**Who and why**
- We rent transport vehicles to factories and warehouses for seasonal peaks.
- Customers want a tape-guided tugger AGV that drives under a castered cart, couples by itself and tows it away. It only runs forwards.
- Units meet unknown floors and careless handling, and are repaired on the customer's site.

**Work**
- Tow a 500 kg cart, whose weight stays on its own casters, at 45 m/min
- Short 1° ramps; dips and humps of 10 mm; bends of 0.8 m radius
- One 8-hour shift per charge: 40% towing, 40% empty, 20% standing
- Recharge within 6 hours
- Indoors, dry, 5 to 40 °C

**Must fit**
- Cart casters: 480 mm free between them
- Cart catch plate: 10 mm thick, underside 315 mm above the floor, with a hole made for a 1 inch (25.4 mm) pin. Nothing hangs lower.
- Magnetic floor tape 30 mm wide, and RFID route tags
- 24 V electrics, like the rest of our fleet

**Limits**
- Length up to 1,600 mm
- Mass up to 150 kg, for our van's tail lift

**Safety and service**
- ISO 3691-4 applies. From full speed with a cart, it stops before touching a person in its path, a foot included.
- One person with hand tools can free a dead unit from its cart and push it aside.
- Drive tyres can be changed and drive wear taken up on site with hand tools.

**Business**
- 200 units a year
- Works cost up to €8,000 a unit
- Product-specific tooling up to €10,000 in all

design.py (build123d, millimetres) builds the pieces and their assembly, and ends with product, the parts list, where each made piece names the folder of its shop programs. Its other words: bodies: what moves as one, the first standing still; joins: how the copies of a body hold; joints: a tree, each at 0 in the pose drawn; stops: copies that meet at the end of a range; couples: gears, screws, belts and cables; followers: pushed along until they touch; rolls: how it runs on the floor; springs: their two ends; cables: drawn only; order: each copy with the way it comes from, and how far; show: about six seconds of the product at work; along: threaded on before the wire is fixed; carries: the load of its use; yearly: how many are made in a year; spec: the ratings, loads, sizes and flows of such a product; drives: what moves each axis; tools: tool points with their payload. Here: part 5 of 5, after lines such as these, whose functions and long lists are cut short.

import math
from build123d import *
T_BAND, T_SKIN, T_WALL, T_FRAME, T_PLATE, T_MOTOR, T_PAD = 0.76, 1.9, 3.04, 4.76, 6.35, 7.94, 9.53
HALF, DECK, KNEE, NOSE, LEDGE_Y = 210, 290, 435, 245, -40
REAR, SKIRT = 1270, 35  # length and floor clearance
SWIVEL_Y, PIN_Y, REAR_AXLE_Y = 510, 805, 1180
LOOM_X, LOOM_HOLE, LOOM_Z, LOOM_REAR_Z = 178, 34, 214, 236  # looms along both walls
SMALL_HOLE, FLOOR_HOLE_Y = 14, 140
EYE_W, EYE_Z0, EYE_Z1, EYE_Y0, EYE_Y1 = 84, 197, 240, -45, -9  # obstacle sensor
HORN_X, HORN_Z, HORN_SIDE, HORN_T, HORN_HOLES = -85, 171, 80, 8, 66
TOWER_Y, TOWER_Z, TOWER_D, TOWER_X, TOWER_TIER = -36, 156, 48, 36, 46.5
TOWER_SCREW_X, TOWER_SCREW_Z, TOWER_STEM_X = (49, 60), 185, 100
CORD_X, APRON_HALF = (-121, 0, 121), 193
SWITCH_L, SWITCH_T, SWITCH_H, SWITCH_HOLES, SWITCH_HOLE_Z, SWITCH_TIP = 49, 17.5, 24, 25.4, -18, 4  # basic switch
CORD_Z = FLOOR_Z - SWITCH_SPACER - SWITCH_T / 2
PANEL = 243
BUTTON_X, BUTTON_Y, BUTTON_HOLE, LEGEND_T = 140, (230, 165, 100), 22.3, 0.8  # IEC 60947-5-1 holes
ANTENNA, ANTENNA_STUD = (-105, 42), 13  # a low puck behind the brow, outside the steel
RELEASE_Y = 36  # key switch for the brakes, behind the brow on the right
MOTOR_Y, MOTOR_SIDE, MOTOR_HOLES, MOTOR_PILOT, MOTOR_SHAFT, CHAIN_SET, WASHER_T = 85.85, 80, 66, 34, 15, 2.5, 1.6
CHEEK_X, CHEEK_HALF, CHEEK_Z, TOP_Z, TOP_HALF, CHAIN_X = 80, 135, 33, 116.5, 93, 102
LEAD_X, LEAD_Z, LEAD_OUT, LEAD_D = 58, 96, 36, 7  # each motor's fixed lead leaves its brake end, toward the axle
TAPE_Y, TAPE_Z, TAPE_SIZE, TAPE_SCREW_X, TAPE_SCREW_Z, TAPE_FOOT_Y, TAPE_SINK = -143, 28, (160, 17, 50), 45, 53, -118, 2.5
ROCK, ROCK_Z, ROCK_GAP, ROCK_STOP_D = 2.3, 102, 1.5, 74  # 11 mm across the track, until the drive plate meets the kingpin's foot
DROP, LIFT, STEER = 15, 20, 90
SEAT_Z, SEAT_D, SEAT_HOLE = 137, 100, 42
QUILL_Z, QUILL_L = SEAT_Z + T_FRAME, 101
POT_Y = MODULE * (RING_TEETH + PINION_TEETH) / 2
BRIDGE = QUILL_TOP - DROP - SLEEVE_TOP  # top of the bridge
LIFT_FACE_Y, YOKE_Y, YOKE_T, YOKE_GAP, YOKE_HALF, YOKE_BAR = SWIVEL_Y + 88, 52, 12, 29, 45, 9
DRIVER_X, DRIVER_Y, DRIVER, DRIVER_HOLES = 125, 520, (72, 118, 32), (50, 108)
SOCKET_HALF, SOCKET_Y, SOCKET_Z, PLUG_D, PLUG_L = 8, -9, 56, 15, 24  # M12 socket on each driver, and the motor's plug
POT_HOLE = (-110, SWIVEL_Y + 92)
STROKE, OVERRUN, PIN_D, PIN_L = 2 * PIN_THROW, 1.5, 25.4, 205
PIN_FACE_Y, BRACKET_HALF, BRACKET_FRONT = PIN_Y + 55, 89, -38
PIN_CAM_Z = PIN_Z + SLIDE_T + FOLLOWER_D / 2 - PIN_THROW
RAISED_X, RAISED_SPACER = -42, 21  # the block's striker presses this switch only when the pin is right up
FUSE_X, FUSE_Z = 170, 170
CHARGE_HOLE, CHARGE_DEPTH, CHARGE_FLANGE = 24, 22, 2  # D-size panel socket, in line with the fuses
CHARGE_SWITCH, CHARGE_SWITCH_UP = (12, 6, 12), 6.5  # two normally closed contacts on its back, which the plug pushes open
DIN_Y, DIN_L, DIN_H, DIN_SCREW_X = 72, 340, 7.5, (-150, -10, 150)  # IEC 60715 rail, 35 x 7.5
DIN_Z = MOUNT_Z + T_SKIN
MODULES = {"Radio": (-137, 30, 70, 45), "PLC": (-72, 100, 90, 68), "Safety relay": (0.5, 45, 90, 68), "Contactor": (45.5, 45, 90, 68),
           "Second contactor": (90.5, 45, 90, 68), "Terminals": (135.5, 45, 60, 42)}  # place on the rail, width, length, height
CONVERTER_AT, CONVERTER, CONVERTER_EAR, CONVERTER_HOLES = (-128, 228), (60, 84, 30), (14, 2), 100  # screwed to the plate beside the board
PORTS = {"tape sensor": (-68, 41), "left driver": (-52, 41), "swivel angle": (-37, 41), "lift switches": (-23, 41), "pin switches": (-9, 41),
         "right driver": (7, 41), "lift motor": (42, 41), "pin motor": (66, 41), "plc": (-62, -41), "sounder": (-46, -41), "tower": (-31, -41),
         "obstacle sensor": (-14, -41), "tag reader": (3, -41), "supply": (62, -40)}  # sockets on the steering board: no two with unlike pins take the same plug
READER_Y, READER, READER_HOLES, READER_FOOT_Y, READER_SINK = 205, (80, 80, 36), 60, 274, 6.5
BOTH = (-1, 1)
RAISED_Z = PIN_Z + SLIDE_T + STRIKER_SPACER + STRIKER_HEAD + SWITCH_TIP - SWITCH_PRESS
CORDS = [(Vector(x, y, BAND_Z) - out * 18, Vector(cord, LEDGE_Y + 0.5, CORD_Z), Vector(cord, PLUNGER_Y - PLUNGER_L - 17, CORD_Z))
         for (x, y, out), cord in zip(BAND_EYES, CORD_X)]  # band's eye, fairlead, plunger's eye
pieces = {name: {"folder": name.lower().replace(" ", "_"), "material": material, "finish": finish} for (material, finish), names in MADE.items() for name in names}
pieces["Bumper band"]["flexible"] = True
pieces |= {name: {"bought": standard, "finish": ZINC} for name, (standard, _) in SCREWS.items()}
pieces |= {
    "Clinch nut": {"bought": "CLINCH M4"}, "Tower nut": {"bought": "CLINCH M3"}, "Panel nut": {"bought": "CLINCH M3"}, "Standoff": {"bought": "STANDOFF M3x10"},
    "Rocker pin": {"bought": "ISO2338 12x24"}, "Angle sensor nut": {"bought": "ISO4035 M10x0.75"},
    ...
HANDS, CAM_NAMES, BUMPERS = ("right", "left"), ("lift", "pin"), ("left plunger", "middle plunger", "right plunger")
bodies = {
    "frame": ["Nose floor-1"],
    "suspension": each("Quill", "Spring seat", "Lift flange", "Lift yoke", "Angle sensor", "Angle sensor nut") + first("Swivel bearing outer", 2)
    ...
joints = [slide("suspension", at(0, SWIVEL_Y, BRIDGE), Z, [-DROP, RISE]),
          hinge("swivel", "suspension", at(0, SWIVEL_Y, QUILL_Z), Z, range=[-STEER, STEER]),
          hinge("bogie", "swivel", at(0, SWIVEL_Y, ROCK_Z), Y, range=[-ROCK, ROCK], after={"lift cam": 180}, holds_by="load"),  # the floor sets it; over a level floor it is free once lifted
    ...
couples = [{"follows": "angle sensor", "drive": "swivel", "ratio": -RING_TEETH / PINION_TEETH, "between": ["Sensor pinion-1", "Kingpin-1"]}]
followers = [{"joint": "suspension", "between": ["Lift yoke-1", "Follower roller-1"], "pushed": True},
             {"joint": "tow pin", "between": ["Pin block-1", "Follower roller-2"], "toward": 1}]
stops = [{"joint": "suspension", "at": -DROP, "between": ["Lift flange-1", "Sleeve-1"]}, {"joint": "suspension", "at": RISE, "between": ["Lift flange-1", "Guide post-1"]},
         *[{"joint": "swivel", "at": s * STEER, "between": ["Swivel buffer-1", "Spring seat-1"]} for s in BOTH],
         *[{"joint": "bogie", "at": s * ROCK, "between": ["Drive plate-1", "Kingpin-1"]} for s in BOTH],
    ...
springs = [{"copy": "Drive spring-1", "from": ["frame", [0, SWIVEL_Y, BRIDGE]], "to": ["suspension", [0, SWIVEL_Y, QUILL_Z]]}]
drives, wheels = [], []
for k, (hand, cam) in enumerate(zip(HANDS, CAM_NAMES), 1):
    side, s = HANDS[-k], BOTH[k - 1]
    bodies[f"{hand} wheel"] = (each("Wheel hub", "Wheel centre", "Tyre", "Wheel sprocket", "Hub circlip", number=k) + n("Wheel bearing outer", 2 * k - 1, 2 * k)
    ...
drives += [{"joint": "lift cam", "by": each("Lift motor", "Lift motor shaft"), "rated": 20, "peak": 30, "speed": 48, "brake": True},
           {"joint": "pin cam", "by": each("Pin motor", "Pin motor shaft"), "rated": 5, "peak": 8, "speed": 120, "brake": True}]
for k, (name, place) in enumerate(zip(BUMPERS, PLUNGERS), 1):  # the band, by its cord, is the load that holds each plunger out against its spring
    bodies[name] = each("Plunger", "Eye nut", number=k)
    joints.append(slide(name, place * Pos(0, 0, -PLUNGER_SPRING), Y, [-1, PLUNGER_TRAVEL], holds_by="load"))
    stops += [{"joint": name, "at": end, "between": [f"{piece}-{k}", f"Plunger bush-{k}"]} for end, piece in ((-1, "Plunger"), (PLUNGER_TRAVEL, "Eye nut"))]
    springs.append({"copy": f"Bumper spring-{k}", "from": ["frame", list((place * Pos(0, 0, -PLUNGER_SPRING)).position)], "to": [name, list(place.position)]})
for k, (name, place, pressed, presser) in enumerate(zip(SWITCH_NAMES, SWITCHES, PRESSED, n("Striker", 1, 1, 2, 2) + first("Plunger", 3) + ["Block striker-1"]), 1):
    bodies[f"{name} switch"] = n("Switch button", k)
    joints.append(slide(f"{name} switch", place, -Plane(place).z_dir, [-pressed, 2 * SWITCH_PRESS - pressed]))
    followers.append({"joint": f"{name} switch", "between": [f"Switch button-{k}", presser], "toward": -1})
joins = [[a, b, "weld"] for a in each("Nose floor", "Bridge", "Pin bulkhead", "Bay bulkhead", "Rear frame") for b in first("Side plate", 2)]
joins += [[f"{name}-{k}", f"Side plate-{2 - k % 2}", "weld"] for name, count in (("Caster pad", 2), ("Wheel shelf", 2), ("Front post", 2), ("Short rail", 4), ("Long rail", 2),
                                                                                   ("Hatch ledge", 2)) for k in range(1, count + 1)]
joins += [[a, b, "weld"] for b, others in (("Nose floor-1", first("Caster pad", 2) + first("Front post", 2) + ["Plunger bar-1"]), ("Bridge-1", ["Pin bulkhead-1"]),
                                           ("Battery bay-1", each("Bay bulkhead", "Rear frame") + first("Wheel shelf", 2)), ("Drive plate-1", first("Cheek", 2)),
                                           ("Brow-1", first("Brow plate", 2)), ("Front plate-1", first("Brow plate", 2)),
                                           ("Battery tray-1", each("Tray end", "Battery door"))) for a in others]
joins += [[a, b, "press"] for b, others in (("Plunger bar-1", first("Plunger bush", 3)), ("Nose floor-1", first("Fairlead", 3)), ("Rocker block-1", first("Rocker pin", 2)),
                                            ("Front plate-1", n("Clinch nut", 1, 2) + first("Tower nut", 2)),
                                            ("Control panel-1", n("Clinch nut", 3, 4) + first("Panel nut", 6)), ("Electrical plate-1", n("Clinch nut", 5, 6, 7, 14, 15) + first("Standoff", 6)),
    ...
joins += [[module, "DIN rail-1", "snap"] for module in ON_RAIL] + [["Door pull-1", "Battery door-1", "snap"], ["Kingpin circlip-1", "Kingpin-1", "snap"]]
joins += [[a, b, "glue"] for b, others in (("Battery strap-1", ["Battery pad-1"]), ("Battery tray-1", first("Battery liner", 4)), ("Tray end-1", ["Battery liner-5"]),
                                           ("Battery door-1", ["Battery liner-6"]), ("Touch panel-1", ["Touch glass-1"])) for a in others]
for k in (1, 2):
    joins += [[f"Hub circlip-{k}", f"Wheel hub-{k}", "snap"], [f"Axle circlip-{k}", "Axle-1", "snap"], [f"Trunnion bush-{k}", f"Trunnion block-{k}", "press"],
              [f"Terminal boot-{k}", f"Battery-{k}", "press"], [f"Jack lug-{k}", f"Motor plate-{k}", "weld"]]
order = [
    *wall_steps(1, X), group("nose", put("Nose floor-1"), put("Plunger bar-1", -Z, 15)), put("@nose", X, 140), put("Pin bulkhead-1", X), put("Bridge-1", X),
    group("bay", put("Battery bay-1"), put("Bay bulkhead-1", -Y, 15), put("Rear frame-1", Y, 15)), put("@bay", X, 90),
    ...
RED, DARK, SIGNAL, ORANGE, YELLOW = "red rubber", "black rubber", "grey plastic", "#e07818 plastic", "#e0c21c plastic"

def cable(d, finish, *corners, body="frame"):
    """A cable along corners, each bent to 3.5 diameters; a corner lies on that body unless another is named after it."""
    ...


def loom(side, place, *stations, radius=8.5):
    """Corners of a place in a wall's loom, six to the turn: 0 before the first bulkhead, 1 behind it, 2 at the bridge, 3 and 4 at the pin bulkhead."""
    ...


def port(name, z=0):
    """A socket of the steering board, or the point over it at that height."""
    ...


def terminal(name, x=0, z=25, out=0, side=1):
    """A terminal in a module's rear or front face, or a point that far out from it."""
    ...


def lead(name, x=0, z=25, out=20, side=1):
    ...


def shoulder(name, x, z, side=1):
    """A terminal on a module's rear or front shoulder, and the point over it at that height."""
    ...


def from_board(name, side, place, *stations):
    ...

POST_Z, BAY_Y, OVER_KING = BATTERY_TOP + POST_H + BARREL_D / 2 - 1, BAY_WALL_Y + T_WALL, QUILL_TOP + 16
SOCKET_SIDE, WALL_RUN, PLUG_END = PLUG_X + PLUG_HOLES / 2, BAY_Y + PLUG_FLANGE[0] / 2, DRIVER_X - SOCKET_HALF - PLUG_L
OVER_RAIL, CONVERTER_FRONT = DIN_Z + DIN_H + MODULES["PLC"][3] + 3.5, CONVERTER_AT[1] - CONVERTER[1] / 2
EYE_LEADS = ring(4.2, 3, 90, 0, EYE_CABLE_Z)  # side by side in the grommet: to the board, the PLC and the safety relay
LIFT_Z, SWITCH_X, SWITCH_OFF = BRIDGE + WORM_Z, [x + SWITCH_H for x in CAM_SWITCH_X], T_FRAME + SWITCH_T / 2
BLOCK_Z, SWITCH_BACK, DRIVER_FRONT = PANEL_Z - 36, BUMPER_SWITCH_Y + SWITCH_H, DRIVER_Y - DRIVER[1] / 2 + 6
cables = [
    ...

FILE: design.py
    # through the kingpin, free to twist, with a bow for the suspension's travel
    *[cable(LEAD_D, ORANGE, (-s * LEAD_X, SWIVEL_Y - s * (MOTOR_Y - LEAD_OUT), LEAD_Z, "bogie"), (-s * LEAD_X, SWIVEL_Y - s * 4, LEAD_Z, "bogie"),
            (s * 1, SWIVEL_Y - s * 4, LEAD_Z, "swivel"), (s * 1, SWIVEL_Y - s * 4, OVER_KING, "suspension"), (s * 56, SWIVEL_Y + 18, BRIDGE + SOCKET_Z + 4),
            (s * (PLUG_END - 12), DRIVER_Y + SOCKET_Y, BRIDGE + SOCKET_Z), (s * PLUG_END, DRIVER_Y + SOCKET_Y, BRIDGE + SOCKET_Z)) for s in BOTH],
    cable(5, SIGNAL, *from_board("tape sensor", -1, 2, 1), (4 - LOOM_X, 450, BRIDGE + 21), (4 - LOOM_X, SWIVEL_Y - 20, OVER_KING - 4), (-100, SWIVEL_Y - 18, OVER_KING),
          (-60, SWIVEL_Y - 6, OVER_KING, "suspension"), (-6, SWIVEL_Y - 2, OVER_KING, "suspension"), (-6, SWIVEL_Y + 4, ROCK_Z, "swivel"), (5 - CHEEK_X, SWIVEL_Y + 4, ROCK_Z, "bogie"),
          (5 - CHEEK_X, SWIVEL_Y - 35, TOP_Z - 4, "bogie"), (5 - CHEEK_X, SWIVEL_Y + TAPE_Y - 8, TOP_Z - 4, "bogie"), (5 - CHEEK_X, SWIVEL_Y + TAPE_Y - 8, TAPE_Z + TAPE_SIZE[2], "bogie")),
    # signals to the middle of the vehicle
    *[cable(5, SIGNAL, *from_board(f"{hand} driver", s, 4, 1), (s * (DRIVER_X - 9), 425, BRIDGE + 18), (s * (DRIVER_X - 9), DRIVER_FRONT, BRIDGE + 18)) for hand, s in zip(HANDS, (1, -1))],
    cable(3, SIGNAL, *from_board("swivel angle", -1, 3, 1, 2), (8.5 - LOOM_X, POT_HOLE[1], BRIDGE + 18), (*POT_HOLE, BRIDGE + 18), (*POT_HOLE, QUILL_Z + 42),
          (-60, SWIVEL_Y + 75, QUILL_Z + 33, "suspension"), (-7, SWIVEL_Y + POT_Y, QUILL_Z + 33, "suspension"), (-7, SWIVEL_Y + POT_Y, QUILL_Z + 18, "suspension")),
    cable(4, SIGNAL, *from_board("lift switches", -1, 1, 1, 2), (-LOOM_X - 4, LIFT_FACE_Y - SWITCH_OFF, LIFT_Z + 6), (-SWITCH_X[0], LIFT_FACE_Y - SWITCH_OFF, LIFT_Z + 6)),
    cable(4, SIGNAL, *from_board("pin switches", -1, 0, 1, 2, 3, 4), (-LOOM_X - 8, PIN_FACE_Y - SWITCH_OFF, PIN_CAM_Z + 6), (-SWITCH_X[1], PIN_FACE_Y - SWITCH_OFF, PIN_CAM_Z + 6)),
    *[cable(3, SIGNAL, (-end, y, z), (-x, y, z), (-x, y + loop, z), (x, y + loop, z), (x, y, z), (end, y, z))
      for end, x, y, z, loop in ((SWITCH_X[0], 96, LIFT_FACE_Y - SWITCH_OFF, LIFT_Z + 20, 85), (SWITCH_X[1], 96, PIN_FACE_Y - SWITCH_OFF, PIN_CAM_Z - 20, -85))],
    cable(3, SIGNAL, (RAISED_X - 8, PIN_FACE_Y - SWITCH_OFF - RAISED_SPACER, RAISED_Z + SWITCH_H), (RAISED_X - 8, PIN_FACE_Y - SWITCH_OFF - RAISED_SPACER, RAISED_Z + SWITCH_H + 14),
          (-79, PIN_FACE_Y - SWITCH_OFF, RAISED_Z + SWITCH_H + 14), (-79, PIN_FACE_Y - SWITCH_OFF, PIN_CAM_Z + 16), (-SWITCH_X[1], PIN_FACE_Y - SWITCH_OFF, PIN_CAM_Z + 16)),
    # front plate, tag reader and antenna
    cable(3.5, SIGNAL, *[(EYE_LEADS[0][0], y, EYE_LEADS[0][1]) for y in (EYE_Y1, 25)], (-5, 60, OVER_RAIL), port("obstacle sensor", OVER_RAIL), port("obstacle sensor")),
    cable(3.5, SIGNAL, *[(EYE_LEADS[1][0], y, EYE_LEADS[1][1]) for y in (EYE_Y1, 12)], *shoulder("PLC", 40, EYE_LEADS[1][1], -1)[::-1]),  # field select
    cable(3, SIGNAL, (HORN_X, 1, HORN_Z), (HORN_X, 15, HORN_Z), (HORN_X, 15, OVER_RAIL), port("sounder", OVER_RAIL), port("sounder")),
    cable(4, SIGNAL, (TOWER_STEM_X, 1, TOWER_Z), (TOWER_STEM_X, 17, TOWER_Z), (-60, 17, TOWER_Z), (-60, 17, OVER_RAIL), port("tower", OVER_RAIL), port("tower")),
    cable(4, SIGNAL, (0, READER_Y - READER[1] / 2, SKIRT + 20), (0, FLOOR_HOLE_Y + 5, SKIRT + 20), (0, FLOOR_HOLE_Y + 5, 172), port("tag reader", 172), port("tag reader")),
    cable(3, DARK, (*ANTENNA, PANEL - ANTENNA_STUD), (*ANTENNA, 214), (MODULES["Radio"][0], ANTENNA[1], 214), (MODULES["Radio"][0], ANTENNA[1], DIN_Z + DIN_H + 37)),
    # logic rail and control panel
    cable(3, RED, *lead("Terminals", -16, 4.5, 64), *[(CONVERTER_AT[0] - 18, y, DIN_Z + 4.5) for y in (166, CONVERTER_FRONT)]),
    cable(3, RED, (CONVERTER_AT[0] + 12, CONVERTER_FRONT, DIN_Z + 22), terminal("PLC", -44, 22)),
    cable(3, RED, *[(CONVERTER_AT[0] + 22, y, DIN_Z + 22) for y in (CONVERTER_FRONT, 150)], *lead("Safety relay", -18, 22, 33)[::-1]),
    cable(4, RED, *lead("Terminals", 3, 34, 80), (PORTS["supply"][0] + 5, *port("supply", DIN_Z + 34)[1:]), (PORTS["supply"][0] + 5, *port("supply")[1:])),
    cable(3, SIGNAL, *lead("Safety relay", -6, 34, 14), *lead("PLC", 44, 42, 14)[::-1]),
    cable(4, SIGNAL, terminal("PLC", PORTS["plc"][0] - MODULES["PLC"][0], 34), port("plc", DIN_Z + 34), port("plc")),
    cable(3, SIGNAL, *lead("Radio", 6, 30, 24), *lead("PLC", -36, 30, 14)[::-1]),
    cable(4, SIGNAL, terminal("PLC", -8, 42), (MODULES["PLC"][0] - 8, 160, DIN_Z + 42), (MODULES["PLC"][0] - 8, 160, PANEL - 28)),
    *[cable(3, SIGNAL, (s * BUTTON_X, BUTTON_Y[2] + 15, BLOCK_Z), (s * BUTTON_X, BUTTON_Y[1] - 15, BLOCK_Z)) for s in BOTH],
    *[cable(3, SIGNAL, (s * (BUTTON_X - 15), BUTTON_Y[1], BLOCK_Z), (MODULES["PLC"][0] + x, BUTTON_Y[1], BLOCK_Z), *lead("PLC", x, 42)[::-1]) for s, x in ((-1, -28), (1, 26))],
    # stop circuit
    cable(3.5, YELLOW, *[(EYE_LEADS[2][0], y, EYE_LEADS[2][1]) for y in (EYE_Y1, 12)], *shoulder("Safety relay", 9, EYE_LEADS[2][1], -1)[::-1]),
    cable(3, YELLOW, (BUTTON_X - 15, RELEASE_Y, BLOCK_Z), *shoulder("Safety relay", 17, BLOCK_Z, -1)[::-1]),  # release key
    cable(4, YELLOW, *[(FUSE_X, y, FUSE_Z + CHARGE_SWITCH_UP) for y in (REAR - CHARGE_DEPTH - CHARGE_SWITCH[2], 1100)], *[(LOOM_X, y, LOOM_REAR_Z - 7) for y in (1000, 880)],
          *loom(1, 0, 4, 3, 2, 1, 0, radius=0), (LOOM_X - 6, 230, 192), (LOOM_X - 8, 190, 183), (MODULES["Safety relay"][0] + 16, 150, 183), *lead("Safety relay", 16, 43, 10)[::-1]),
    *[cable(4, YELLOW, *shoulder("Safety relay", 14 * s, 194), (s * LOOM_X, DIN_Y + 37, 194), (s * (LOOM_X - 3), 200, 196), *loom(s, 4.5, 0, 1, radius=11.8),
            (s * DRIVER_X, 425, BRIDGE + 18), (s * DRIVER_X, DRIVER_FRONT, BRIDGE + 18)) for s in BOTH],  # brakes
    cable(4, YELLOW, (15 - BUTTON_X, BUTTON_Y[0], BLOCK_Z - 3), (MODULES["Safety relay"][0] + 5, BUTTON_Y[0], BLOCK_Z - 3), *lead("Safety relay", 5, 43)[::-1]),
    *[cable(3, YELLOW, *lead("Safety relay", x, 44, out, -1), *lead(name, -10, 44, out, -1)[::-1])
      for name, x, out in (("Contactor", 8, 11), ("Second contactor", 0, 18))],  # coil and mirror contact
    *[cable(3, YELLOW, (s * (CORD_X[2] + 8), SWITCH_BACK, CORD_Z), (s * (CORD_X[2] + 8), SWITCH_BACK + 26, CORD_Z), (s * 6, SWITCH_BACK + 26, CORD_Z),
            (s * 6, FLOOR_HOLE_Y - 2, CORD_Z), (s * 6, FLOOR_HOLE_Y - 2, DIN_Z + 14), terminal("Safety relay", 6 * s, 14)) for s in BOTH],
    *[cable(3, YELLOW, (s * (CORD_X[2] - 8), SWITCH_BACK, CORD_Z), (s * (CORD_X[2] - 8), SWITCH_BACK + 12, CORD_Z), (s * 8, SWITCH_BACK + 12, CORD_Z),
            (s * 8, SWITCH_BACK, CORD_Z)) for s in BOTH],
    # bumper cords: each is doubled through the band's eye and set to length in its grip
    *[cable(1.2, "stainless steel", tuple(start), tuple(turn), (*end, name)) for (start, turn, end), name in zip(CORDS, BUMPERS)],
]

product = {
    "name": "One-way tunnel tow AGV",
    "yearly": 200,
    "pieces": pieces, "bodies": bodies, "joins": joins, "joints": joints, "stops": stops, "couples": couples, "followers": followers, "springs": springs,
    "drives": drives, "cables": cables, "order": order,
    "rolls": {"along": [0, -1, 0], "wheels": wheels},
    # its rated load is a cart of 500 kg, which stands on its own casters: the pin bears no weight, only the pull
    "tools": [{"on": "Tow pin-1", "at": [0, PIN_Y, DECK + STROKE - 25], "payload_kg": 0}],
    "carries": [{"on": ["Tow pin-1"], "newtons": 373, "way": [0, 1, 0]}],
    "show": [{"move": {"pin cam": 180}, "seconds": 0.7}, {"move": {"roll": 300}, "seconds": 1}, {"move": {"pin cam": 0}, "seconds": 0.8},
             {"move": {"roll": 800}, "seconds": 1.2}, {"move": {"swivel": 50}, "seconds": 0.6}, {"move": {"swivel": -50}, "seconds": 0.8},
             {"move": {"swivel": 0, "pin cam": 180}, "seconds": 0.7}, {"move": {"lift cam": 180}, "seconds": 1}],
    "spec": {"size": [2 * HALF, 1410, DECK + STROKE], "grams": 130000, "volts": 24, "run_hours": 8,
             "loads": [{"on": "Swivel buffer-1", "newtons": 830, "way": [1, 0, 0], "at": [0, SWIVEL_Y - POT_Y, SEAT_Z + T_FRAME / 2]}],
             "work": [{"drive": "pin cam", "by": "motor", "out": "tow pin", "travel": STROKE, "newtons": 70, "rated": 5000},
                      {"drive": "lift cam", "by": "motor", "out": "suspension", "travel": LIFT, "newtons": 250, "rated": 20000}]},
}
